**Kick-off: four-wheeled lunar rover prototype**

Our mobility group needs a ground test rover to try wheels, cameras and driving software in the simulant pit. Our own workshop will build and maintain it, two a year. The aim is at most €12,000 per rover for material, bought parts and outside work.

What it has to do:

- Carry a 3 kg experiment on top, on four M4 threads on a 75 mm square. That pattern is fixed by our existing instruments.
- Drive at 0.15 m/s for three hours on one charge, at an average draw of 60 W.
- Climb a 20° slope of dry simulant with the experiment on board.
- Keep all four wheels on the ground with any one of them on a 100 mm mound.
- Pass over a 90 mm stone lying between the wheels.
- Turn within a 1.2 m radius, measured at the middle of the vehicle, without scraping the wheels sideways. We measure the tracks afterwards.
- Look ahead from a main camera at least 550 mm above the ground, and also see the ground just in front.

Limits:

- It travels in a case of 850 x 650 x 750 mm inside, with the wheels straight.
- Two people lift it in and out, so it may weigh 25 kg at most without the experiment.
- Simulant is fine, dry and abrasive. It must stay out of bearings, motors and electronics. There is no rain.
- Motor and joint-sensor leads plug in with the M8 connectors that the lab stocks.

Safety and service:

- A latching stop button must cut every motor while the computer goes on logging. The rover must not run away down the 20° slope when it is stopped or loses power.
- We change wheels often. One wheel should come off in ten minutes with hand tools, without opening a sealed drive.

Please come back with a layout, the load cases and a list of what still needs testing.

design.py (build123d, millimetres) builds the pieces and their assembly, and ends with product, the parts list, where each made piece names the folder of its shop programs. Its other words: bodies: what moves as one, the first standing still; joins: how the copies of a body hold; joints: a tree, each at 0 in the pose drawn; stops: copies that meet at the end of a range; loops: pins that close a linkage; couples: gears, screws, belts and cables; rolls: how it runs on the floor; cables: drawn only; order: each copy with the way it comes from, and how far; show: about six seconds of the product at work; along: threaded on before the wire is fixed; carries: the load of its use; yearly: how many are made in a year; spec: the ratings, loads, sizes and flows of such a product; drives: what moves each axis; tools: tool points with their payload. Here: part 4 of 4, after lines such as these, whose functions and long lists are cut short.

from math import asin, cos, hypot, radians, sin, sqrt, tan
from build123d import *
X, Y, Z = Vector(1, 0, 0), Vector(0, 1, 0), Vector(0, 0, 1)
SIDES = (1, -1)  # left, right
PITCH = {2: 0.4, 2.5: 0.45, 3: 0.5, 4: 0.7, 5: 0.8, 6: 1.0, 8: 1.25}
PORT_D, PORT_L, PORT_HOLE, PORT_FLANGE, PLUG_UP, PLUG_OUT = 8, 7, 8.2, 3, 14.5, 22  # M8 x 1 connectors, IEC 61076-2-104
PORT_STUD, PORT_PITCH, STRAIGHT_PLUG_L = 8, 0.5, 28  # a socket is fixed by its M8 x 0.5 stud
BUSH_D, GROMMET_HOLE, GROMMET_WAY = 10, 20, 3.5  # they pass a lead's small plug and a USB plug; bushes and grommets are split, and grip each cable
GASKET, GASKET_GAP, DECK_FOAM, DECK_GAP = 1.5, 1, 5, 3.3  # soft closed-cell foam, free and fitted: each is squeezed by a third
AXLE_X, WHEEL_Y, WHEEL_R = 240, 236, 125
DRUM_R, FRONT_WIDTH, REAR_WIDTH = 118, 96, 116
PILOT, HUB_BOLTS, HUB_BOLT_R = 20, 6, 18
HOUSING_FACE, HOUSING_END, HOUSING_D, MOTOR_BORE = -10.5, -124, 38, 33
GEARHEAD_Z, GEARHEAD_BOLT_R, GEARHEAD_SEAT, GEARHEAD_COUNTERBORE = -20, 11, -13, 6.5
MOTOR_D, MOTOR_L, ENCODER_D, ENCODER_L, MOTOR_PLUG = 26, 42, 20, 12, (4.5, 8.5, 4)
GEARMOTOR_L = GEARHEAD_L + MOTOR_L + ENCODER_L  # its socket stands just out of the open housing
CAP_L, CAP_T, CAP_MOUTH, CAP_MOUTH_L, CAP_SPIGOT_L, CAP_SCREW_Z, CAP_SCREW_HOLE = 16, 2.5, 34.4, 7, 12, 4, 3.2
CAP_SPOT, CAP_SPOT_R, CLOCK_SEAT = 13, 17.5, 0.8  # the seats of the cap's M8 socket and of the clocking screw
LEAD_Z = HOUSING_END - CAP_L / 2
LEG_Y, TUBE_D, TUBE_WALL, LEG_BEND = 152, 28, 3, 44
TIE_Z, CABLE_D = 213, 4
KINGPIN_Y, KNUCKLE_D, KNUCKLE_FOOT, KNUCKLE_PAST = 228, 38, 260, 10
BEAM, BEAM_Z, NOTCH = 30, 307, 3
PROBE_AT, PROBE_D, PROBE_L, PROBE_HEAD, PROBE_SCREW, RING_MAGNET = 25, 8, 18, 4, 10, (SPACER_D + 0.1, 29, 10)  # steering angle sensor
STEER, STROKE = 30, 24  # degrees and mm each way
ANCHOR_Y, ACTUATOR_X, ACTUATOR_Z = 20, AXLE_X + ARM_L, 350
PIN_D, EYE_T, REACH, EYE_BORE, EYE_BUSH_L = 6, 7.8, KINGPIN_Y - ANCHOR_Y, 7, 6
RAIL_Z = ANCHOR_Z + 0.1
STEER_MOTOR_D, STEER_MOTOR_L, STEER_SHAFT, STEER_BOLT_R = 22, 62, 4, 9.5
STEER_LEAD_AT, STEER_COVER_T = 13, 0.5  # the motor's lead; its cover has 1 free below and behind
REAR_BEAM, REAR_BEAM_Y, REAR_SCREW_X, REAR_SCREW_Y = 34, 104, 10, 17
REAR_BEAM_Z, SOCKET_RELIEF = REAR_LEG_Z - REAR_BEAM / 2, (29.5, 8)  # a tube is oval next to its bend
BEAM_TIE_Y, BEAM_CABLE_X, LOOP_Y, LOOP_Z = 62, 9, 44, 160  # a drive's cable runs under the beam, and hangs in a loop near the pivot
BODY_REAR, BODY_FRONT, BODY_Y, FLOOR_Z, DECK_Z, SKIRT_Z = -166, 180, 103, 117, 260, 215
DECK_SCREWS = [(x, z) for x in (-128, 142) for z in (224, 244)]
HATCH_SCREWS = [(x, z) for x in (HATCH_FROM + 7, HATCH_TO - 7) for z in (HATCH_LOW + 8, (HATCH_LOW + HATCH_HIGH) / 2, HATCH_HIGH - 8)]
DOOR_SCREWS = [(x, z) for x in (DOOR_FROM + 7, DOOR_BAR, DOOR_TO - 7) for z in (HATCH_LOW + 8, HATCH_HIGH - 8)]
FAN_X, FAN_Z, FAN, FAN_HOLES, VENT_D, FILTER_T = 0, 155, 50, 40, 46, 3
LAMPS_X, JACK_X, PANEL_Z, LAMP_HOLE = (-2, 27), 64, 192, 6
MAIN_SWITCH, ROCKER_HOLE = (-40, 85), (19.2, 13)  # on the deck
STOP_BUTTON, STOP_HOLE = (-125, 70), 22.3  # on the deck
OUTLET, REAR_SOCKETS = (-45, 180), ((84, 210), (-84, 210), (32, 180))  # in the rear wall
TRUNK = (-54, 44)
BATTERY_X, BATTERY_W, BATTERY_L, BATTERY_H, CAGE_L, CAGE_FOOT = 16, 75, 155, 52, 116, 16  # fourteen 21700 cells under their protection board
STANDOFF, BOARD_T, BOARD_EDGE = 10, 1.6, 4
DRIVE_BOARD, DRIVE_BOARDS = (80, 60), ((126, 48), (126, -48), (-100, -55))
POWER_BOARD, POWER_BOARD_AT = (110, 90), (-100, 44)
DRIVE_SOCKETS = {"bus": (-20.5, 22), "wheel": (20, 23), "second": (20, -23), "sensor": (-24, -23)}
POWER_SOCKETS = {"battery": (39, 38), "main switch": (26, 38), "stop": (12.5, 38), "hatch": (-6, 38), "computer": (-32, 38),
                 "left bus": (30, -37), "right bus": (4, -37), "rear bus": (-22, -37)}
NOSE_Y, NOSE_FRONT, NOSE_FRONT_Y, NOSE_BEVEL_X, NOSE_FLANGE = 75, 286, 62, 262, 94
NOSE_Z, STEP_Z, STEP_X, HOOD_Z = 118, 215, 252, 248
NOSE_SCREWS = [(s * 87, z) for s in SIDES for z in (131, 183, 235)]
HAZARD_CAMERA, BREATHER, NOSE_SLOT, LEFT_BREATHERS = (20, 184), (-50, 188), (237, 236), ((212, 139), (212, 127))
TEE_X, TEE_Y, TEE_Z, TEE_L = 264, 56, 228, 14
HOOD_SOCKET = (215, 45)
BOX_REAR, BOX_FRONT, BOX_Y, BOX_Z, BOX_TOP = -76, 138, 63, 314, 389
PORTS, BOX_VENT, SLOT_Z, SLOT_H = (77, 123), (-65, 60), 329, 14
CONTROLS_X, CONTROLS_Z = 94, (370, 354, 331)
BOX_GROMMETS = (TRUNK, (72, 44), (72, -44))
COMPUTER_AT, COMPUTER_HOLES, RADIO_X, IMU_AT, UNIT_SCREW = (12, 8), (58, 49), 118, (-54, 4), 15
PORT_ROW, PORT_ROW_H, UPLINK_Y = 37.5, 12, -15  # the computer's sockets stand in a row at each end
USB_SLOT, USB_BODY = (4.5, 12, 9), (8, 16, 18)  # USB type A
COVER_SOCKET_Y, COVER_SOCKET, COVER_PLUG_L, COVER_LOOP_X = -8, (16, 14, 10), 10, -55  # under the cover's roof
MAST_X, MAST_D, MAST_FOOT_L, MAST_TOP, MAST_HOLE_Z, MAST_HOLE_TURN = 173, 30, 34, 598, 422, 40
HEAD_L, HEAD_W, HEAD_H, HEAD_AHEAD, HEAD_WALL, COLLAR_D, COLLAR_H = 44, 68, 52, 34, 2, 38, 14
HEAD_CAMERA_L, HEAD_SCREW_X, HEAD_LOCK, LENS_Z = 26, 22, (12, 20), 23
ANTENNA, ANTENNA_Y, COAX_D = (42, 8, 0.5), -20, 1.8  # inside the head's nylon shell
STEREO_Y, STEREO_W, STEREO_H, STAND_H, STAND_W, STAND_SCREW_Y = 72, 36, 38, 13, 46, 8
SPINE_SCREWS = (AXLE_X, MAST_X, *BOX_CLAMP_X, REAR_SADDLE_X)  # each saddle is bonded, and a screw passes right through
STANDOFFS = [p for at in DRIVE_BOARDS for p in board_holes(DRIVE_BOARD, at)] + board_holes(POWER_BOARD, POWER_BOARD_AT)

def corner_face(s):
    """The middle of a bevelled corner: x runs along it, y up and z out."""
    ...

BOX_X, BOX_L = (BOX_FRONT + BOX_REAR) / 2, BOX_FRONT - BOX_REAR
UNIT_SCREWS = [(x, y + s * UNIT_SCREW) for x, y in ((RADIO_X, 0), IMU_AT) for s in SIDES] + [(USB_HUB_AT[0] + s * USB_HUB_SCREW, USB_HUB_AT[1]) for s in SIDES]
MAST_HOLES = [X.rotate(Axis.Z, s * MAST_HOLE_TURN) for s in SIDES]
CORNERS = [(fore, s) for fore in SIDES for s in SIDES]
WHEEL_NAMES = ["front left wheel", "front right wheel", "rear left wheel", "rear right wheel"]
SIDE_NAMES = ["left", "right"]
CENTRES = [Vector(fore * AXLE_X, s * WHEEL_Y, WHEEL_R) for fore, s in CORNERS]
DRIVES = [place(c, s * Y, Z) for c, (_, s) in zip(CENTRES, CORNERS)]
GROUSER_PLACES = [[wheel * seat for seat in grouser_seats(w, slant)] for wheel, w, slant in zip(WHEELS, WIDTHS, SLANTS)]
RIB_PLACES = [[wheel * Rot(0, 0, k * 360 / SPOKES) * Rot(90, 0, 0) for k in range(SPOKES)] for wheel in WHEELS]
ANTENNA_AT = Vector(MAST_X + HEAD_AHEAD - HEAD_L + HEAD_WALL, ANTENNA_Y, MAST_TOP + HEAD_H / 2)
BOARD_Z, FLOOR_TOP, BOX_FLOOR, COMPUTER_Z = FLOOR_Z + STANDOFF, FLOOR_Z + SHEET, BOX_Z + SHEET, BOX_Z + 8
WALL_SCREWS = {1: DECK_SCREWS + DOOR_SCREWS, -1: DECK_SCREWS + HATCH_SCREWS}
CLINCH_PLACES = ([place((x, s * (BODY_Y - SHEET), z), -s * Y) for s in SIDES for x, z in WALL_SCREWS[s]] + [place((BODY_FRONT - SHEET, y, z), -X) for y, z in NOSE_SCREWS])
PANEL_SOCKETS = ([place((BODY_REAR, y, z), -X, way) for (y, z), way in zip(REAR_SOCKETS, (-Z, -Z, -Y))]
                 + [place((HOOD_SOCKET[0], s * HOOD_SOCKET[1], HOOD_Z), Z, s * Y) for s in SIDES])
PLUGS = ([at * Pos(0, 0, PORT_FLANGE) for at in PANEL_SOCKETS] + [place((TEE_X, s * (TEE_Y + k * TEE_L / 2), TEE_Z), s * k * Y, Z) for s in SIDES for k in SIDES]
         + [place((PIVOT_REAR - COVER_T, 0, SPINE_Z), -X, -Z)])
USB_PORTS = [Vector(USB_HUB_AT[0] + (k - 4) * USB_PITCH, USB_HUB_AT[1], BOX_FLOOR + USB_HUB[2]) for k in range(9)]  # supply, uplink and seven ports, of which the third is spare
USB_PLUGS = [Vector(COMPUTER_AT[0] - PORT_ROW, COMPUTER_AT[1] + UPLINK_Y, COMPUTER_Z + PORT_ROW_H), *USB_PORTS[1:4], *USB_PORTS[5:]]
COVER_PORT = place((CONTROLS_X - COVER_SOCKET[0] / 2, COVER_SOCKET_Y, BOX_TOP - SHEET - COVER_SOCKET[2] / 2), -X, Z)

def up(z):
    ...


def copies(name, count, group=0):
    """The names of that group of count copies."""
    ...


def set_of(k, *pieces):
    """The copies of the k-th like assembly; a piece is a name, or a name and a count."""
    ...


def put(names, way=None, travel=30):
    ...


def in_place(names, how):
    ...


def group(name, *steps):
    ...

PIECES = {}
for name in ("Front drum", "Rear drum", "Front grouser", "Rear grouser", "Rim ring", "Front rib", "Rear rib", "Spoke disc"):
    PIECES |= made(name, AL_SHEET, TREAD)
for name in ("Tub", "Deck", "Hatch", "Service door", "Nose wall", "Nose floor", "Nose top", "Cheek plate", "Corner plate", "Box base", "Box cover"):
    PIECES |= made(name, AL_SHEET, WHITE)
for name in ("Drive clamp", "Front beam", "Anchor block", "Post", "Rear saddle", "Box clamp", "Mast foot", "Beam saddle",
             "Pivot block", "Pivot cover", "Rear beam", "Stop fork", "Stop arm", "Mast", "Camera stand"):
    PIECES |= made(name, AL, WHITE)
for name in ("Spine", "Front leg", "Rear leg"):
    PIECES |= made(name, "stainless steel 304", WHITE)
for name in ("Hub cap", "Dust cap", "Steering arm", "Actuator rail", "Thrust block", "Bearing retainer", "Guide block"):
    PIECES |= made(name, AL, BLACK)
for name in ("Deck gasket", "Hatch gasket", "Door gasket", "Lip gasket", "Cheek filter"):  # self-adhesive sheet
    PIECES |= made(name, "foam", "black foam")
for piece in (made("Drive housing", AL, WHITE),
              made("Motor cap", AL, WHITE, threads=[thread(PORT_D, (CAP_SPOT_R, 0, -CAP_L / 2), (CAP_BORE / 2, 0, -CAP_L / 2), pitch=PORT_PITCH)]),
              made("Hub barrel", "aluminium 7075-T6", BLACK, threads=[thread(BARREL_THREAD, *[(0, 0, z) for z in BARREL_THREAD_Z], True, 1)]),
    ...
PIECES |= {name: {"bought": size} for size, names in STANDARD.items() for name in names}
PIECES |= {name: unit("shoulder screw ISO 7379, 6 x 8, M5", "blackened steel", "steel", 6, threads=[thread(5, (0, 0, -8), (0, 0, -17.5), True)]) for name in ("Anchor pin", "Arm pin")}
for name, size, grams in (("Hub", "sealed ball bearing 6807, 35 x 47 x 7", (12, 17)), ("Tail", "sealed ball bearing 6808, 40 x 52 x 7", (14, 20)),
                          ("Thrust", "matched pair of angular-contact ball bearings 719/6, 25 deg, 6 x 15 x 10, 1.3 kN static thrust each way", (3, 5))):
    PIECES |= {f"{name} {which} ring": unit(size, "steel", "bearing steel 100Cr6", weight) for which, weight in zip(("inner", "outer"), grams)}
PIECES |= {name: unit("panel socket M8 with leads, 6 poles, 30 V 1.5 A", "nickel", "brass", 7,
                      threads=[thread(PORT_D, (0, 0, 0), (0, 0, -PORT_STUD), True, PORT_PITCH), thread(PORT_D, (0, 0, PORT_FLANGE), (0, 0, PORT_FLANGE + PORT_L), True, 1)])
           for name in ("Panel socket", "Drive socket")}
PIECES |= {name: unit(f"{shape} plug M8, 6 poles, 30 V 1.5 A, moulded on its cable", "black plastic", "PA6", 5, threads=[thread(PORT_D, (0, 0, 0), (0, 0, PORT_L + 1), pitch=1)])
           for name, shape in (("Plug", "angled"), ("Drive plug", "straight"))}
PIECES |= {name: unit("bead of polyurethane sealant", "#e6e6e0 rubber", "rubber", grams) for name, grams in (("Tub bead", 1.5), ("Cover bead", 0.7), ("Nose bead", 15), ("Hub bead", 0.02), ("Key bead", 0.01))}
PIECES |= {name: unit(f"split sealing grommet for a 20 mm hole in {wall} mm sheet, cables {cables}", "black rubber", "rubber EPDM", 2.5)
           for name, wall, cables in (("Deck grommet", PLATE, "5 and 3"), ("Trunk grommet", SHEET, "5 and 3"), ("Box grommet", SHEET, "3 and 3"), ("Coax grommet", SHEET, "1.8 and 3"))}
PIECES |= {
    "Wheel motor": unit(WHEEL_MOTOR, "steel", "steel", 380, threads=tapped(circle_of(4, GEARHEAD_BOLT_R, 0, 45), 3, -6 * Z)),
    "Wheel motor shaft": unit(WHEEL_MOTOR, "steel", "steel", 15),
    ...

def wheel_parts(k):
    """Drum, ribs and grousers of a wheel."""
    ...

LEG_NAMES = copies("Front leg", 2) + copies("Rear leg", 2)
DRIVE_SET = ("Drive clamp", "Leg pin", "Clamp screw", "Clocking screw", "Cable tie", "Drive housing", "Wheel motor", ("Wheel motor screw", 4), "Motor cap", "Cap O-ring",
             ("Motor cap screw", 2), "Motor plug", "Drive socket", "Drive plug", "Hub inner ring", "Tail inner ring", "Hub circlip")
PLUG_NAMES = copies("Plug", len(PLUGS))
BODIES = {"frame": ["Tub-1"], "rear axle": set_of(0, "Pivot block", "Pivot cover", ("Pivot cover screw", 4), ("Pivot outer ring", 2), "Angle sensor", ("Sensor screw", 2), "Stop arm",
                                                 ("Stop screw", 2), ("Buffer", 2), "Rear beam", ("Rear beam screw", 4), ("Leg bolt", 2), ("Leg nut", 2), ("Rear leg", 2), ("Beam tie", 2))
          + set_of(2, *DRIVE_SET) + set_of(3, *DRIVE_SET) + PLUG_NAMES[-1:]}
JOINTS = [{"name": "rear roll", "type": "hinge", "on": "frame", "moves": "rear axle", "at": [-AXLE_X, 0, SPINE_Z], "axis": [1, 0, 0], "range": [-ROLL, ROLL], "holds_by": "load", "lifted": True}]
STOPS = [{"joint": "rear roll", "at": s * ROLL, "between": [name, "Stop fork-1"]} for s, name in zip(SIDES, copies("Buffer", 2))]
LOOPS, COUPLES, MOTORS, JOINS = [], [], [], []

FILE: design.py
for k, (s, side) in enumerate(zip(SIDES, SIDE_NAMES)):
    rail_bush, rod_bush = copies("Eye bush", 2, k)
    BODIES[f"{side} knuckle"] = (set_of(k, "Knuckle", "Knuckle pin", "Front leg", "Steering arm", "Arm washer", "Arm screw", "Arm pin", "Arm pin nut", ("Kingpin inner ring", 2),
                                        "Ring magnet", "Dust cap", ("Felt ring", 2), "Bearing spacer", *DRIVE_SET))
    BODIES[f"{side} actuator"] = set_of(k, "Actuator rail", "Thrust block", "Vent plug", "Bearing retainer", "Screw shroud", ("Stop washer", 2), "Guide block", "Guide bush", "Rod wiper",
                                        ("Rail screw", 3), "Steering motor", "Steering motor cover", ("Steering motor screw", 4), "Thrust outer ring") + [rail_bush]
    BODIES[f"{side} screw"] = set_of(k, "Lead screw", "Steering motor shaft", "Coupling screw", "Thrust inner ring", "Shim ring", "Lock nut")
    BODIES[f"{side} rod"] = set_of(k, "Push rod", "Rod eye") + [rod_bush]
    anchor = [ACTUATOR_X, s * ANCHOR_Y, ACTUATOR_Z]
    JOINTS += [{"name": f"{side} steer", "type": "hinge", "on": "frame", "moves": f"{side} knuckle", "at": [AXLE_X, s * KINGPIN_Y, BEAM_Z + BEAM / 2], "axis": [0, 0, 1], "range": [-STEER, STEER]},
               {"name": f"{side} swing", "type": "hinge", "on": "frame", "moves": f"{side} actuator", "at": [ACTUATOR_X, s * ANCHOR_Y, RAIL_Z + EYE_T / 2], "axis": [0, 0, 1]},
               {"name": f"{side} stroke", "type": "slide", "on": f"{side} actuator", "moves": f"{side} rod", "at": anchor, "axis": [0, s, 0], "range": [-STROKE, STROKE]},
               {"name": f"{side} screw", "type": "hinge", "on": f"{side} actuator", "moves": f"{side} screw", "at": anchor, "axis": [0, s, 0]}]
    LOOPS += [{"between": [f"{side} rod", f"{side} knuckle"], "at": [ACTUATOR_X, s * KINGPIN_Y, ACTUATOR_Z], "axis": [0, 0, 1]}]
    COUPLES += [{"follows": f"{side} screw", "drive": f"{side} stroke", "ratio": -360 / PITCH[6], "between": set_of(k, "Lead screw", "Push rod")}]
    STOPS += [{"joint": f"{side} stroke", "at": at, "between": [f"Push rod-{k + 1}", washer]} for at, washer in zip((-STROKE, STROKE), copies("Stop washer", 2, k))]
    MOTORS += [{"joint": f"{side} steer", "by": set_of(k, "Steering motor", "Steering motor shaft"), "rated": 5, "peak": 8, "speed": 20, "brake": False}]
    JOINS += [[f"Front leg-{k + 1}", f"Knuckle-{k + 1}", "glue"], [f"Knuckle pin-{k + 1}", f"Knuckle-{k + 1}", "press"], [f"Rear leg-{k + 1}", "Rear beam-1", "glue"],
              *[[clip, "Front beam-1", "snap"] for clip in copies("Kingpin circlip", 2, k)], [f"Ring magnet-{k + 1}", f"Bearing spacer-{k + 1}", "glue"],
              *[[felt, base, "glue"] for felt, base in zip(copies("Felt ring", 2, k), set_of(k, "Knuckle", "Dust cap"))],
              *[[part, f"Guide block-{k + 1}", "press"] for part in set_of(k, "Guide bush", "Rod wiper")],
              [rail_bush, f"Actuator rail-{k + 1}", "press"], [rod_bush, f"Rod eye-{k + 1}", "press"],
              [f"Steering motor cover-{k + 1}", f"Steering motor-{k + 1}", "press"]]

for k, name in enumerate(WHEEL_NAMES):
    shell, ribs, blades = wheel_parts(k)
    BODIES[name] = [shell, *ribs, *blades] + set_of(k, "Spoke disc", ("Rim ring", 2), "Hub cap", ("Hub screw", HUB_BOLTS), "Hub barrel", "Seal cap", "Lip seal",
                                                    "Hub outer ring", "Tail outer ring", "Wheel motor shaft", ("Hub bead", HUB_BOLTS), "Key bead")
    JOINTS += [{"name": name, "type": "hinge", "on": f"{SIDE_NAMES[k]} knuckle" if k < 2 else "rear axle", "moves": name, "at": list(CENTRES[k]), "axis": [0, 1, 0]}]
    MOTORS += [{"joint": name, "by": set_of(k, "Wheel motor", "Wheel motor shaft"), "rated": 6, "peak": 10, "speed": 85, "brake": False}]
    JOINS += [[part, shell, "weld"] for part in ribs + blades + copies("Rim ring", 2, k)] + [[part, f"Spoke disc-{k + 1}", "weld"] for part in ribs]  # TIG
    JOINS += [[LEG_NAMES[k], f"Drive clamp-{k + 1}", "glue"], [LEG_NAMES[k], f"Cable tie-{k + 1}", "tie"]]
    JOINS += [[*set_of(k, a, b), how] for a, b, how in (("Leg pin", "Drive clamp", "press"), ("Drive clamp", "Drive housing", "clamp"), ("Lip seal", "Seal cap", "press"),
                                                         ("Hub outer ring", "Hub barrel", "press"), ("Hub circlip", "Drive housing", "snap"), ("Motor plug", "Wheel motor", "press"),
                                                         ("Key bead", "Hub barrel", "glue"))]
    JOINS += [[bead, f"Hub barrel-{k + 1}", "glue"] for bead in copies("Hub bead", HUB_BOLTS, k)]

for name, count, base, how in (("Tub nut", len(CLINCH_PLACES), "Tub", "press"), ("Standoff", len(STANDOFFS), "Tub", "press"), ("Cage nut", 4, "Battery cage", "press"),
                               ("Corner nut", 4, "Nose wall", "press"), ("Cheek nut", 4, "Nose wall", "press"), ("Payload nut", 4, "Box cover", "press"),
                               ("Mast bush", 1, "Mast", "snap"), ("Coax bush", 1, "Mast", "snap"), ("Antenna", 1, "Head shell", "glue"),
                               ("Base nut", 4, "Box base", "press"), ("Computer standoff", 4, "Box base", "press"),
                               ("Nose floor", 1, "Nose wall", "weld"), ("Nose top", 1, "Nose wall", "weld"), ("Battery pad", 1, "Battery cage", "glue"),
                               ("Window", 1, "Box cover", "glue"), ("Port panel", 1, "Box cover", "glue"), ("Box filter", 1, "Box cover", "glue"),
                               ("Sensor magnet", 1, "Pivot shaft", "glue"), ("Pivot circlip", 1, "Pivot shaft", "snap"), ("Deck grommet", 1, "Deck", "snap"),
                               ("Trunk grommet", 1, "Box base", "snap"), ("Box grommet", 1, "Box base", "snap"), ("Coax grommet", 1, "Box base", "snap"),
                               ("Tub bead", 4, "Tub", "glue"), ("Nose bead", 1, "Tub", "glue"), ("Cover bead", 4, "Box cover", "glue"), ("Deck gasket", 1, "Deck", "glue"),
                               ("Hatch gasket", 1, "Hatch", "glue"), ("Door gasket", 1, "Service door", "glue"), ("Edge seal", 2, "Box base", "glue"), ("Lip gasket", 2, "Box base", "glue"),
                               ("Floor plug", 2, "Nose floor", "snap"), ("Spine plug", 1, "Spine", "press"), ("Beam tie", 2, "Rear beam", "tie"),
                               ("Cover socket", 1, "Box cover", "glue"), ("Cover plug", 1, "Cover socket", "press"),
                               ("Lamp", 2, "Hatch", "snap"), ("Breather", 1, "Nose wall", "snap"), ("Main switch", 1, "Deck", "snap"),
                               ("Reset button", 1, "Box cover", "snap"), ("Rear saddle", 1, "Spine", "glue"), ("Box clamp", 2, "Spine", "glue"), ("Mast foot", 1, "Spine", "glue"),
                               ("Beam saddle", 1, "Spine", "glue"), ("Pivot shaft", 1, "Spine", "glue")):
    JOINS += [[copy, f"{base}-1", how] for copy in copies(name, count)]
JOINS += [[copy, "Box cover-1", "snap"] for copy in copies("Lamp", 2, 1)] + [["Breather-2", "Tub-1", "snap"]] + [[copy, "Nose wall-1", "snap"] for copy in copies("Breather", 2, 1)]
USB_NAMES = copies("USB plug", len(USB_PLUGS))
JOINS += [[*set_of(k, "Cheek filter", "Cheek plate"), "glue"] for k in range(2)] + [[copy, "USB hub-1" if k else "Computer-1", "press"] for k, copy in enumerate(USB_NAMES)]


def way_of(location, local):
    return (location * Pos(local)).position - location.position


def wheel_steps(k):
    shell, ribs, blades = wheel_parts(k)
    return group(WHEEL_NAMES[k], put(f"Spoke disc-{k + 1}"), *[put(part, way_of(at, X), 10) for part, at in zip(ribs, RIB_PLACES[k])], put(shell, Y, 130),
                 *[put(part, s * Y, 10) for part, s in zip(copies("Rim ring", 2, k), SIDES)], *[put(part, way_of(at, Y), 12) for part, at in zip(blades, GROUSER_PLACES[k])])


def leg_steps(k):
    """One corner. Once the housing is through the clamp, the cap's wires are plugged into the bare end of the motor, and the cap is pushed on."""
    out, n = CORNERS[k][1] * Y, k + 1
    outer, inner = set_of(k, "Hub inner ring", "Hub outer ring"), set_of(k, "Tail inner ring", "Tail outer ring")
    top = [put(f"Knuckle-{n}", out, 40), put(f"Knuckle pin-{n}", X, 45), put(f"Felt ring-{2 * k + 1}", Z, 45)] if k < 2 else []
    return [group(f"seal cap {n}", put(f"Seal cap-{n}"), put(f"Lip seal-{n}", out, 15)),
            group(f"barrel {n}", put(f"Hub barrel-{n}"), in_place(copies("Hub bead", HUB_BOLTS, k), "poured"), put(outer, -out, 30)),
            group(f"motor cap {n}", put(f"Motor cap-{n}"), put(f"Cap O-ring-{n}", out, 6), put(f"Drive socket-{n}", Z, 12)),
            group(f"drive {n}", put(f"Drive housing-{n}"), put(set_of(k, "Wheel motor", "Wheel motor shaft"), -out, 135), put(copies("Wheel motor screw", 4, k), out, 20),
                  put(inner, out, 45), put(f"Hub circlip-{n}", out, 35), put(f"@barrel {n}", out, 45), put(f"@seal cap {n}", -out, 105),
                  in_place([f"Key bead-{n}"], "poured")),
            group(f"leg {n}", put(LEG_NAMES[k]), *top, put(f"Drive clamp-{n}", -Z, 35), put(f"Leg pin-{n}", X, 35), put(f"@drive {n}", out, 80), put(f"Clocking screw-{n}", X, 10),
                  put(f"Clamp screw-{n}", -Z, 25), put(f"Motor plug-{n}", -out, 8), put(f"@motor cap {n}", -out, 20),
                  *[put(screw, way_of(DRIVES[k], s * Y), 10) for screw, s in zip(copies("Motor cap screw", 2, k), SIDES)], put(f"Drive plug-{n}", Z, PORT_L + 1),
                  in_place([f"Cable tie-{n}"], "tied"))]


def kingpin_steps(k):
    """The magnet is wider than the circlips' lugs, so its spacer goes in between them. Its pole mark faces the probe, and the leg is later clamped straight ahead."""
    n = k + 1
    (low_clip, high_clip), (low, high) = copies("Kingpin circlip", 2, k), zip(copies("Kingpin inner ring", 2, k), copies("Kingpin outer ring", 2, k))
    return [group(f"magnet {n}", put(f"Bearing spacer-{n}"), put(f"Ring magnet-{n}", Z, 15)), put(low_clip, -Z, 12), put(low, -Z, 12), put(f"@magnet {n}", Z),
            put(high_clip, Z, 12), put(high, Z, 12), put(f"Kingpin sensor-{n}", -Z, 20), put(f"Probe screw-{n}", -Z, 10)]


def actuator_steps(k):
    out, n = SIDES[k] * Y, k + 1
    (inner_stop, outer_stop), (rail_bush, rod_bush) = copies("Stop washer", 2, k), copies("Eye bush", 2, k)
    return [group(f"screw {n}", put(f"Lead screw-{n}"), put(set_of(k, "Thrust inner ring", "Thrust outer ring"), out, 75), put(f"Shim ring-{n}", out, 70), put(f"Lock nut-{n}", out, 70),
                  put(f"Coupling screw-{n}", Z, 6)),
            group(f"guide {n}", put(f"Guide block-{n}"), put(f"Guide bush-{n}", out, 15), put(f"Rod wiper-{n}", out, 5), put(outer_stop, -out, 6)),
            group(f"eye {n}", put(f"Rod eye-{n}"), put(rod_bush, -Z, 10)),
            group(f"thrust {n}", put(f"Thrust block-{n}"), put(f"@screw {n}", out), put(set_of(k, "Steering motor", "Steering motor shaft"), -out, 20), put(f"Vent plug-{n}", Z, 6),
                  put(f"Bearing retainer-{n}", out, 70), put(copies("Steering motor screw", 4, k), out, 35), put(f"Steering motor cover-{n}", -out, 65), put(inner_stop, out, 65), put(f"Push rod-{n}", out, 45),
                  put(f"Screw shroud-{n}", out, 100), put(f"@guide {n}", out, 50), put(f"@eye {n}", out, 15)),
            group(f"actuator {n}", put(f"Actuator rail-{n}"), put(rail_bush, -Z, 10), put(f"@thrust {n}", Z), put(copies("Rail screw", 3, k), -Z, 15))]


def both_sides(name, count, travel=25):
    return [put(copies(name, count, k), s * Y, travel) for k, s in enumerate(SIDES)]


def through_hatch(name, lift):
    return {"put": [name], "path": [[0, 0, lift], [0, -2 * BODY_Y, 0]]}


TUB_NUTS, SOCKET_NAMES, SOCKET_NUTS = copies("Tub nut", len(CLINCH_PLACES)), copies("Panel socket", len(PANEL_SOCKETS)), copies("Panel nut", len(PANEL_SOCKETS))
CORNER_WAYS = [way_of(corner_face(s), Z) for s in SIDES]
LEFT_NUTS, SIDE_NUTS = len(WALL_SCREWS[1]), len(WALL_SCREWS[1] + WALL_SCREWS[-1])
# Clinch nuts are pressed into a sheet while a punch and an anvil still reach both sides: the nose's go in before its floor and top are welded on.
# The boards are wired to each other and to the sockets of nose and rear wall while the tub is open.
# All that comes later (deck, computer, battery, hatch) plugs into the power board's edge behind the service door.
ORDER = [
    put("Tub-1"), put(TUB_NUTS[:LEFT_NUTS], -Y, 5), put(TUB_NUTS[LEFT_NUTS:SIDE_NUTS], Y, 5), put(TUB_NUTS[SIDE_NUTS:], -X, 5), put(copies("Standoff", len(STANDOFFS)), -Z, 12),
    in_place(copies("Tub bead", 4), "poured"),
    put(copies("Drive board", 3) + ["Power board-1"], Z, 150), put(copies("Board screw", len(STANDOFFS)), Z, 10),
    put("Dust filter-2", X, 10), put(copies("Outlet screw", 4), -X, 15), put(copies("Vent nut", 4, 1), X, 10),
    put(SOCKET_NAMES[:3], -X, 12), put(SOCKET_NUTS[:3], X, 10), put("Breather-2", -Y, 10),
    group("nose", put("Nose wall-1"), *[put(copies("Cheek nut", 2, k), -s * Y, 5) for k, s in enumerate(SIDES)],
          *[put(copies("Corner nut", 2, k), -out, 5) for k, out in enumerate(CORNER_WAYS)], put("Nose floor-1", -Z, 10), put("Nose top-1", Z, 40),
          *[step for k, out in enumerate(CORNER_WAYS) for step in (put(f"Corner plate-{k + 1}", out, 5), put(copies("Corner screw", 2, k), out, 10))],
          put("Post-1", Z, 10), put(copies("Post foot screw", 2), -Z, 15), put(copies("Floor plug", 2), -Z, 8),
          put(copies("Tee connector", 2) + SOCKET_NAMES[3:], Z, 15), put(copies("Tee nut", 2) + SOCKET_NUTS[3:], -Z, 12),
          put(["Hazard camera-1", "Breather-1"], X, 40), put("Camera nut-1", -X, 40), put(copies("Breather", 2, 1), Y, 10),
          *[step for k, s in enumerate(SIDES) for step in (group(f"cheek {k + 1}", put(f"Cheek plate-{k + 1}"), put(f"Cheek filter-{k + 1}", -s * Y, 5)), put(f"@cheek {k + 1}", s * Y, 6))],
          *both_sides("Cheek screw", 2, 10)),
    put("@nose", X), put(copies("Nose screw", len(NOSE_SCREWS)), X, 10), in_place(["Nose bead-1"], "poured"),
    group("hatch", put("Hatch-1"), put("Hatch gasket-1", Y, 5), put("Dust filter-1", Y, 10), put("Fan-1", Y, 15), put(copies("Fan screw", 4), -Y, 25), put(copies("Vent nut", 4), Y, 10),
          put(copies("Lamp", 2) + ["Charge socket-1"], -Y, 20), put("Socket nut-1", Y, 15)),
    group("pivot shaft", put("Pivot shaft-1"), put("Sensor magnet-1", -X, 5), put("Stop fork-1", -Z, 10), put(copies("Fork screw", 2), -Z, 35)),
    group("spine", put("Spine-1"), put("Box clamp-2", X, 180), put("Box clamp-1", -X, 170), put("Mast foot-1", X, 110), put("Beam saddle-1", X, 40), put("Rear saddle-1", -X, 40),
          put("@pivot shaft", -X, 45), put(copies("Spine screw", len(SPINE_SCREWS)), Y, 50), put("Spine plug-1", X, 12)),
    group("deck", put("Deck-1"), put("Deck gasket-1", -Z, 45), put(["Deck grommet-1", "Main switch-1", "Stop button-1"], Z, 45), put("Stop button nut-1", -Z, 40),
          put("@spine", Z), put(copies("Saddle screw", 4), -Z, 15)),
    put("@deck", Z, 60), *both_sides("Deck screw", len(DECK_SCREWS), 12),
    group("beam", put("Front beam-1"), *kingpin_steps(0), *kingpin_steps(1),
          put(copies("Camera stand", 2), Z, 10), put(copies("Stereo camera", 2), Z, 10), put(copies("Stand screw", 4), -Z, 55), put("Anchor block-1", X, 10), put(copies("Anchor screw", 2), X, 50)),
    put("@beam", Z), put(copies("Beam screw", 4), Z, 40), put("Post screw-1", Z, 25),
    *leg_steps(0), *leg_steps(1), put(["@leg 1"], -Z, 45), put(["@leg 2"], -Z, 45),
    *[step for n in (1, 2) for step in (group(f"cap {n}", put(f"Dust cap-{n}"), put(f"Felt ring-{2 * n}", -Z, 5)), put(f"@cap {n}", Z, 15))], put(copies("Steering arm", 2), Z, 10),
    put(copies("Arm washer", 2), Z, 5), put(copies("Arm screw", 2), Z, 20),
    *actuator_steps(0), *actuator_steps(1), put("@actuator 1", Z), put("@actuator 2", Z), put(copies("Anchor pin", 2) + copies("Arm pin", 2), Z, 20), put(copies("Arm pin nut", 2), -Z, 8),
    group("pivot block", put("Pivot block-1"), put(["Pivot inner ring-1", "Pivot outer ring-1"], -X, 90),
          put("Pivot spacer-1", -X, 90), put(["Pivot inner ring-2", "Pivot outer ring-2"], -X)),
    group("pivot cover", put("Pivot cover-1"), put("Angle sensor-1", X, 15), put(copies("Sensor screw", 2), -X, 10)),
    put("@pivot block", -X, 90), put("Pivot circlip-1", -X, 15), put("@pivot cover", -X, 15), put(copies("Pivot cover screw", 4), -X, 12),
    put("Rear beam-1", -Z, 15), put(copies("Rear beam screw", 4), -Z, 40),
    group("stop arm", put("Stop arm-1"), *both_sides("Buffer", 1, 10)), put("@stop arm", -Z, 20), put(copies("Stop screw", 2), -Z),
    *leg_steps(2), *leg_steps(3), put("@leg 3", Y, 55), put("@leg 4", -Y, 55), put(copies("Leg bolt", 2), Z, 45), put(copies("Leg nut", 2), -Z, 10),
    in_place(copies("Beam tie", 2), "tied"),
    group("box base", put("Box base-1"), put(copies("Base nut", 2), -X, 5), put(copies("Base nut", 2, 1), X, 5), put(copies("Computer standoff", 4), -Z, 10),
          *both_sides("Edge seal", 1, 6), *[put(name, s * X, 5) for name, s in zip(copies("Lip gasket", 2), SIDES)],
          put(["Trunk grommet-1", "Box grommet-1", "Coax grommet-1", "Radio-1", "Inertial unit-1", "USB hub-1"], Z, 10), put(copies("Unit screw", len(UNIT_SCREWS)), -Z, 10)),
    put("@box base", Z), put(copies("Base screw", 4), Z, 15), put("Computer-1", Z, 20), put(copies("Computer screw", 4), Z, 10), put(USB_NAMES, Z, 12),
    group("box cover", put("Box cover-1"), put(copies("Payload nut", 4), -Z, 5), in_place(copies("Cover bead", 4), "poured"), put("Window-1", -X, 10), put("Port panel-1", Y, 10),
          put("Box filter-1", -Y, 10), put(["Reset button-1", *copies("Lamp", 2, 1)], Y, 20), put("Cover socket-1", -Z, 75), put("Cover plug-1", -X, 10)),
    put("@box cover", Z, 80), put(copies("Cover screw", 2), X, 10), put(copies("Cover screw", 2, 1), -X, 10),
    put("Mast-1", Z, 35), *[put(name, out, 8) for name, out in zip(("Mast bush-1", "Coax bush-1"), MAST_HOLES)], put(copies("Mast screw", 2), Y, 15),
    group("head", put("Head shell-1"), put("Antenna-1", X, 45), put("Mast camera-1", X), put("Mast lens-1", X, 10), *both_sides("Camera screw", 1), *both_sides("Head screw", 1)),
    put("@head", Z, 20), *both_sides("Collar screw", 1), *[put(name, way_of(at, Z), PORT_L + 1) for name, at in zip(PLUG_NAMES, PLUGS)],
    *[step for k, (_, s) in enumerate(CORNERS)
      for step in (wheel_steps(k), put(f"@{WHEEL_NAMES[k]}", s * Y, 70), put(f"Hub cap-{k + 1}", s * Y, 10), put(copies("Hub screw", HUB_BOLTS, k), s * Y, 20))],
    group("cage", put("Battery cage-1"), put(copies("Cage nut", 4), Z, 5), put("Battery pad-1", -Z, 60)),
    through_hatch("Battery-1", 12), through_hatch("@cage", 19), put(copies("Cage screw", 4), -Z, 10), put("@hatch", -Y), put(copies("Hatch screw", len(HATCH_SCREWS)), -Y, 10),
    group("door", put("Service door-1"), put("Door gasket-1", -Y, 5)), put("@door", Y, 10), put(copies("Door screw", len(DOOR_SCREWS)), Y, 10),
]


def run(body, d, *points):
    """A cable's way on one body: straights between the points, joined by bends."""
    points = [Vector(p) for p in points]
    ways = [(b - a).normalized() for a, b in zip(points, points[1:])]
    stations = [(points[0], ways[0])]
    for corner, a, b in zip(points[1:], ways, ways[1:]):
        back = 3.4 * d * tan(radians(a.get_angle(b)) / 2)
        stations += [(corner - a * back, a), (corner + b * back, b)]
    return [[body, [round(v, 2) for v in p], [round(v, 4) for v in way]] for p, way in stations + [(points[-1], ways[-1])]]


def cable(d, *stations, finish="black rubber"):
    return {"d": d, "finish": finish, "through": [p for part in stations for p in part]}


def lead(d, *points, **look):
    return cable(d, run("frame", d, *points), **look)


def to_plug(n, straight):
    """The last two points of a cable that ends in the n-th plug."""
    return [(PLUGS[n] * Pos(PLUG_OUT + back, 0, PLUG_UP)).position for back in (straight, 0)]


def into(x, y, foot, high):
    """The last two points of a cable that comes down into a socket."""
    return (x, y, high), (x, y, foot)


def power(name, high, along=0):
    x, y = (a + b for a, b in zip(POWER_BOARD_AT, POWER_SOCKETS[name]))
    return into(x + along, y, BOARD_Z + BOARD_T, high)


def driver(k, name, high):
    return into(*(a + b for a, b in zip(DRIVE_BOARDS[k], DRIVE_SOCKETS[name])), BOARD_Z + BOARD_T, high)


def port(end, y, high):
    return into(COMPUTER_AT[0] + end * PORT_ROW, COMPUTER_AT[1] + y, COMPUTER_Z + PORT_ROW_H, high)


def usb(at, high):
    """The last two points of a cable that ends in the USB plug at that socket."""
    return into(at.X, at.Y, at.Z + USB_BODY[2], high)


def up_the_leg(fore, s, top):
    """From a drive's plug through the tie on its leg."""
    x, motor, leg = fore * AXLE_X, s * (WHEEL_Y + LEAD_Z), s * (LEG_Y - TUBE_D / 2 - CABLE_D / 2 - 1)
    return (x, motor, WHEEL_R + CAP_SPOT_R + PORT_FLANGE + STRAIGHT_PLUG_L), (x, motor, 182), (x, leg, 200), (x, leg, top)


def under_the_beam(s):
    """On through the tie on the rear beam, and down into the loop."""
    x, z = BEAM_CABLE_X - AXLE_X, REAR_BEAM_Z - CABLE_D / 2 - 1
    return (x, s * (REAR_BEAM_Y + 8), z), (x, s * LOOP_Y, z), (x, s * LOOP_Y, z - 16)


def cap_wires(k):
    """Six single wires lie in a turn behind the motor; they let the cap come 40 off the housing."""
    back, floor = GEARHEAD_Z - GEARMOTOR_L - MOTOR_PLUG[2], HOUSING_END - CAP_L + CAP_T + 1.5
    turn_round = [(0, 0, back), (0, 0, floor), (0, 7.5, floor), (-7.5, 7.5, floor), (-7.5, -7.5, floor + 1), (3.5, -7.5, floor + 2), (3.5, 0, LEAD_Z), (CAP_SPOT_R - PORT_STUD, 0, LEAD_Z)]
    return cable(1, run(f"{SIDE_NAMES[k]} knuckle" if k < 2 else "rear axle", 1, *[(DRIVES[k] * Pos(p)).position for p in turn_round]))


# Supply: the battery, 25.2 V, 20 A, feeds the power board through a 10 A fuse and the main switch, which cuts both rails.
#   The charge socket reaches the battery through a 3 A fuse and a diode, so its pin is dead.
# Logic rail, 25.2 V, 1.4 A on an empty battery, behind a 2 A fuse: computer and USB hub (trunk cable), fan (behind 47 ohms, for the 29.4 V of a full battery), power lamp, stop loop.
# Motor rail, 25.2 V, 8 A peak, behind the relay and a MOSFET: three drive boards (bus cables, with CAN and the release line) and the drive lamp.
#   The MOSFET opens 15 ms after the contact has closed, and charges the boards with 4 A; either of the two cuts all six motors.
#   The stop button breaks the relay's coil. It also clears a latch that holds relay, MOSFET and release line; so does a watchdog timer after 0.2 s without a pulse.
#   The computer reads loop and contact back, and sets the latch again only after the reset button.
# Each drive board limits a wheel motor to 1.5 A and a steering motor to 0.7 A, and makes 3.3 V, 0.2 A for its controller, encoders and angle sensor.
#   Its second bridge gives 1.5 A only to a plug with a link on the seventh pole, which is the right rear wheel's.
#   A wheel's cable is screwed to the socket on its motor cap.
#   Without the release line its relay shorts both motors, which is their brake.
#   Left and right board: that side's wheel and steering motor with their encoders, through the T connector, and its kingpin sensor, through the socket on the hood.
#   The kingpin sensors are absolute: the steering is never run against a stop to find its zero.
#   Rear board: both rear wheel motors with their encoders, and the roll sensor, through the sockets in the rear wall.
#   Their cables cross the roll joint near its pivot, each in a hanging loop.
# USB hub, 5 V, 3 A from its own converter: four cameras, radio and inertial unit take 1.9 A. Its uplink goes to the computer, whose terminal passes the logic rail on to it.
# USB, 5 V, 2 A, from the computer: only the port panel, 1.5 A at most. Panel, reset button and two lamps end in one socket under the cover's roof.
#   Its cable to the computer lies in a loop above all others, so the cover can be lifted 200 and turned over to unplug it.
#   The cameras' leads have a small plug at the camera. The radio's patch looks forward through the window; its dipole in the head serves sides and rear.
CABLES = [cap_wires(k) for k in range(len(DRIVES))]

for k, (s, side) in enumerate(zip(SIDES, SIDE_NAMES)):
    hood_plug, wheel_plug, steering_plug = 3 + k, 5 + 2 * k, 6 + 2 * k
    motor_y, probe_z, (socket_y, socket_z), (grommet_x, grommet_y) = s * (ANCHOR_Y + STEER_LEAD_AT), BEAM_Z - PROBE_HEAD / 2, REAR_SOCKETS[k], BOX_GROMMETS[k + 1]
    hood_x, hood_y, (hub_port, level) = HOOD_SOCKET[0], s * HOOD_SOCKET[1], ((USB_PORTS[5], 372), (USB_PORTS[8], 363))[k]
    CABLES += [
        cable(CABLE_D, run(f"{side} knuckle", CABLE_D, *up_the_leg(1, s, 230)), run("frame", CABLE_D, *to_plug(wheel_plug, 25))),
        cable(3, run(f"{side} actuator", 3, (ACTUATOR_X + STEER_MOTOR_D / 2, motor_y, ACTUATOR_Z), (310, motor_y, ACTUATOR_Z), (310, motor_y, 330)), run("frame", 3, *to_plug(steering_plug, 15))),
        *[lead(d, (TEE_X, s * TEE_Y + dy, STEP_Z - 10), (TEE_X, s * TEE_Y + dy, 168), (BODY_FRONT - 4, s * 46 + dy, 168), *driver(k, socket, 168))
          for d, dy, socket in ((CABLE_D, 2.5, "wheel"), (3, -2.5, "second"))],
        lead(3, (AXLE_X - PROBE_D / 2 - 1, s * (KINGPIN_Y - PROBE_AT), probe_z), (hood_x + 5, s * (KINGPIN_Y - PROBE_AT), probe_z), (hood_x + 5, s * 120, probe_z), *to_plug(hood_plug, 15)),
        lead(3, (hood_x, hood_y, HOOD_Z - 8), (hood_x, hood_y, 196), (BODY_FRONT - 4, hood_y, 196), *driver(k, "sensor", 196)),
        cable(CABLE_D, run("rear axle", CABLE_D, *up_the_leg(-1, s, TIE_Z + 10), *under_the_beam(s)),
              run("frame", CABLE_D, (-198, s * 72, LOOP_Z), *to_plug(k, socket_z - PLUG_OUT - LOOP_Z))),
        lead(CABLE_D, (BODY_REAR + 8, socket_y, socket_z), (-142, socket_y, socket_z), *([(-142, -20, socket_z)] if s > 0 else []), *driver(2, ("wheel", "second")[k], socket_z)),
        lead(3, (AXLE_X - STEREO_W / 2, s * STEREO_Y, 369), (196, s * STEREO_Y, 369), (160, s * 54, 299), *into(grommet_x, grommet_y + s * GROMMET_WAY, 299, level)[::-1], *usb(hub_port, level)),
    ]
(MAST_WAY, COAX_WAY), ROOF_Z = MAST_HOLES, COVER_PORT.position.Z
MAST_AXIS, (_, MAST_GROMMET, COAX_GROMMET) = Vector(MAST_X, 0, MAST_HOLE_Z), BOX_GROMMETS
CABLES += [
    lead(3, (MAST_X + HEAD_AHEAD - HEAD_CAMERA_L, 0, 624), (MAST_X - 4, 0, 624), (MAST_X - 4, 0, 500), MAST_AXIS - MAST_WAY * 5, MAST_AXIS + MAST_WAY * 30,
         (184, 32, 340), (160, 40, 298), *into(MAST_GROMMET[0], MAST_GROMMET[1] - GROMMET_WAY, 298, 368)[::-1], *usb(USB_PORTS[6], 368)),
    lead(COAX_D, ANTENNA_AT + X * ANTENNA[2], ANTENNA_AT + X * 10, (MAST_X + 2, -3, 614), MAST_AXIS + COAX_WAY * 2, MAST_AXIS + COAX_WAY * 25, (184, -28, 340), (160, -38, 298),
         *into(COAX_GROMMET[0], COAX_GROMMET[1] + GROMMET_WAY, 298, 340)[::-1], (92, -20, 340), (RADIO_X - 8, -20, 340), finish="white rubber"),
    cable(3, run("rear axle", 3, *to_plug(len(PLUGS) - 1, 30)[::-1]), run("frame", 3, (-205, -8, REAR_SOCKETS[2][1]), *to_plug(2, 18))),
    lead(3, (BODY_REAR + 8, *REAR_SOCKETS[2]), (-134, *REAR_SOCKETS[2]), (-134, -50, REAR_SOCKETS[2][1]), *driver(2, "sensor", REAR_SOCKETS[2][1])),
    lead(5, *power("computer", 178)[::-1], *into(TRUNK[0], TRUNK[1] + GROMMET_WAY, 178, 358)[::-1], *port(-1, 18, 358)),
    lead(3, (NOSE_FRONT - 34, *HAZARD_CAMERA), (215, *HAZARD_CAMERA), (BODY_FRONT + 8, HAZARD_CAMERA[0], 213), (TRUNK[0] + 50, HAZARD_CAMERA[0], 213),
         *into(TRUNK[0], TRUNK[1] - GROMMET_WAY, 213, 372)[::-1], *usb(USB_PORTS[3], 372)),
    lead(6, (BATTERY_X - BATTERY_W / 2, 70, 164), *power("battery", 164)),
    lead(5, *power("left bus", 184)[::-1], *driver(0, "bus", 184)),
    lead(5, *power("right bus", 206)[::-1], *driver(1, "bus", 206)),
    lead(5, *power("rear bus", 168)[::-1], *driver(2, "bus", 168)),
    lead(5, (*MAIN_SWITCH, DECK_Z - 17), (*MAIN_SWITCH, 215), *power("main switch", 185)),
    lead(3, (*STOP_BUTTON, DECK_Z - 40), (*STOP_BUTTON, 207), *power("stop", 207)),
    lead(3, (JACK_X, 11 - BODY_Y - GASKET_GAP, PANEL_Z), (JACK_X, -66, PANEL_Z), *power("hatch", 199, 7.5)),
    lead(2, (FAN_X - FAN / 2, -95, FAN_Z), (-36, -95, FAN_Z), (-44, -80, 189), *power("hatch", 189, 2.5)),
    *[lead(2, (x, 12 - BODY_Y - GASKET_GAP, PANEL_Z), (x, -74, PANEL_Z), *power("hatch", PANEL_Z + 2, along)) for x, along in zip(LAMPS_X, (-7.5, -2.5))],
    lead(3, (RADIO_X - 8, -7, 364), *usb(USB_PORTS[7], 364)),
    lead(3, (*IMU_AT, BOX_FLOOR + 14), (*IMU_AT, 363), *usb(USB_PORTS[2], 363)),
    lead(3, *usb(USB_PLUGS[0], 367)[::-1], *usb(USB_PORTS[1], 367)),
    lead(3, *port(-1, 6, 347)[::-1], *into(USB_PORTS[0].X, USB_PORTS[0].Y, USB_PORTS[0].Z - 1, 347)),
    *[lead(2, (CONTROLS_X, BOX_Y - deep, z), (CONTROLS_X, y, z), (CONTROLS_X + dx, y - 6, ROOF_Z + dz), (CONTROLS_X + dx, COVER_SOCKET_Y + COVER_SOCKET[1] / 2, ROOF_Z + dz))
      for z, deep, y, dx, dz in zip(CONTROLS_Z, (16, 14, 14), (40, 32, 26), (0, -5, 5), (2.5, -1.5, -1.5))],
    lead(3, (sum(PORTS) / 2, 4 - BOX_Y, SLOT_Z), (sum(PORTS) / 2, -46, SLOT_Z), (CONTROLS_X, -46, ROOF_Z), (CONTROLS_X, COVER_SOCKET_Y - COVER_SOCKET[1] / 2, ROOF_Z)),
    lead(5, (COVER_PORT * up(COVER_PLUG_L)).position, (COVER_LOOP_X, COVER_SOCKET_Y, ROOF_Z), (COVER_LOOP_X, COMPUTER_AT[1] + 19, ROOF_Z), *port(1, 19, ROOF_Z)),
]

product = {
    "name": "Four-wheeled lunar rover prototype",
    "yearly": 2,
    "pieces": PIECES,
    "bodies": BODIES,
    "joins": JOINS,
    "joints": JOINTS,
    "stops": STOPS,
    "loops": LOOPS,
    "couples": COUPLES,
    "drives": MOTORS,
    "rolls": {"along": [1, 0, 0], "wheels": [[name, *wheel_parts(k)[2]] for k, name in enumerate(WHEEL_NAMES)]},
    "tools": [{"on": "Box cover-1", "at": [BOX_X, 0, BOX_TOP], "payload_kg": 3}],
    "carries": [{"on": ["Box cover-1"], "newtons": 30}],
    "cables": CABLES,
    "order": ORDER,
    "show": [{"move": {"roll": 300}, "seconds": 2},
             {"move": {"left steer": 30, "right steer": 21}, "seconds": 1.5},
             {"move": {"left steer": -21, "right steer": -30}, "seconds": 2.5},
             {"move": {"left steer": 0, "right steer": 0}, "seconds": 1.5},
             {"move": {"roll": 450}, "seconds": 1},
             {"move": {"rear roll": 12}, "seconds": 0.6},
             {"move": {"rear roll": -12}, "seconds": 1},
             {"move": {"rear roll": 0}, "seconds": 0.6}],
    "spec": {"size": [2 * (AXLE_X + WHEEL_R), 2 * WHEEL_Y + REAR_WIDTH, MAST_TOP + HEAD_H],
             "grams": 20000,
             "volts": 25.2, "watts": 60, "run_hours": 3},
}
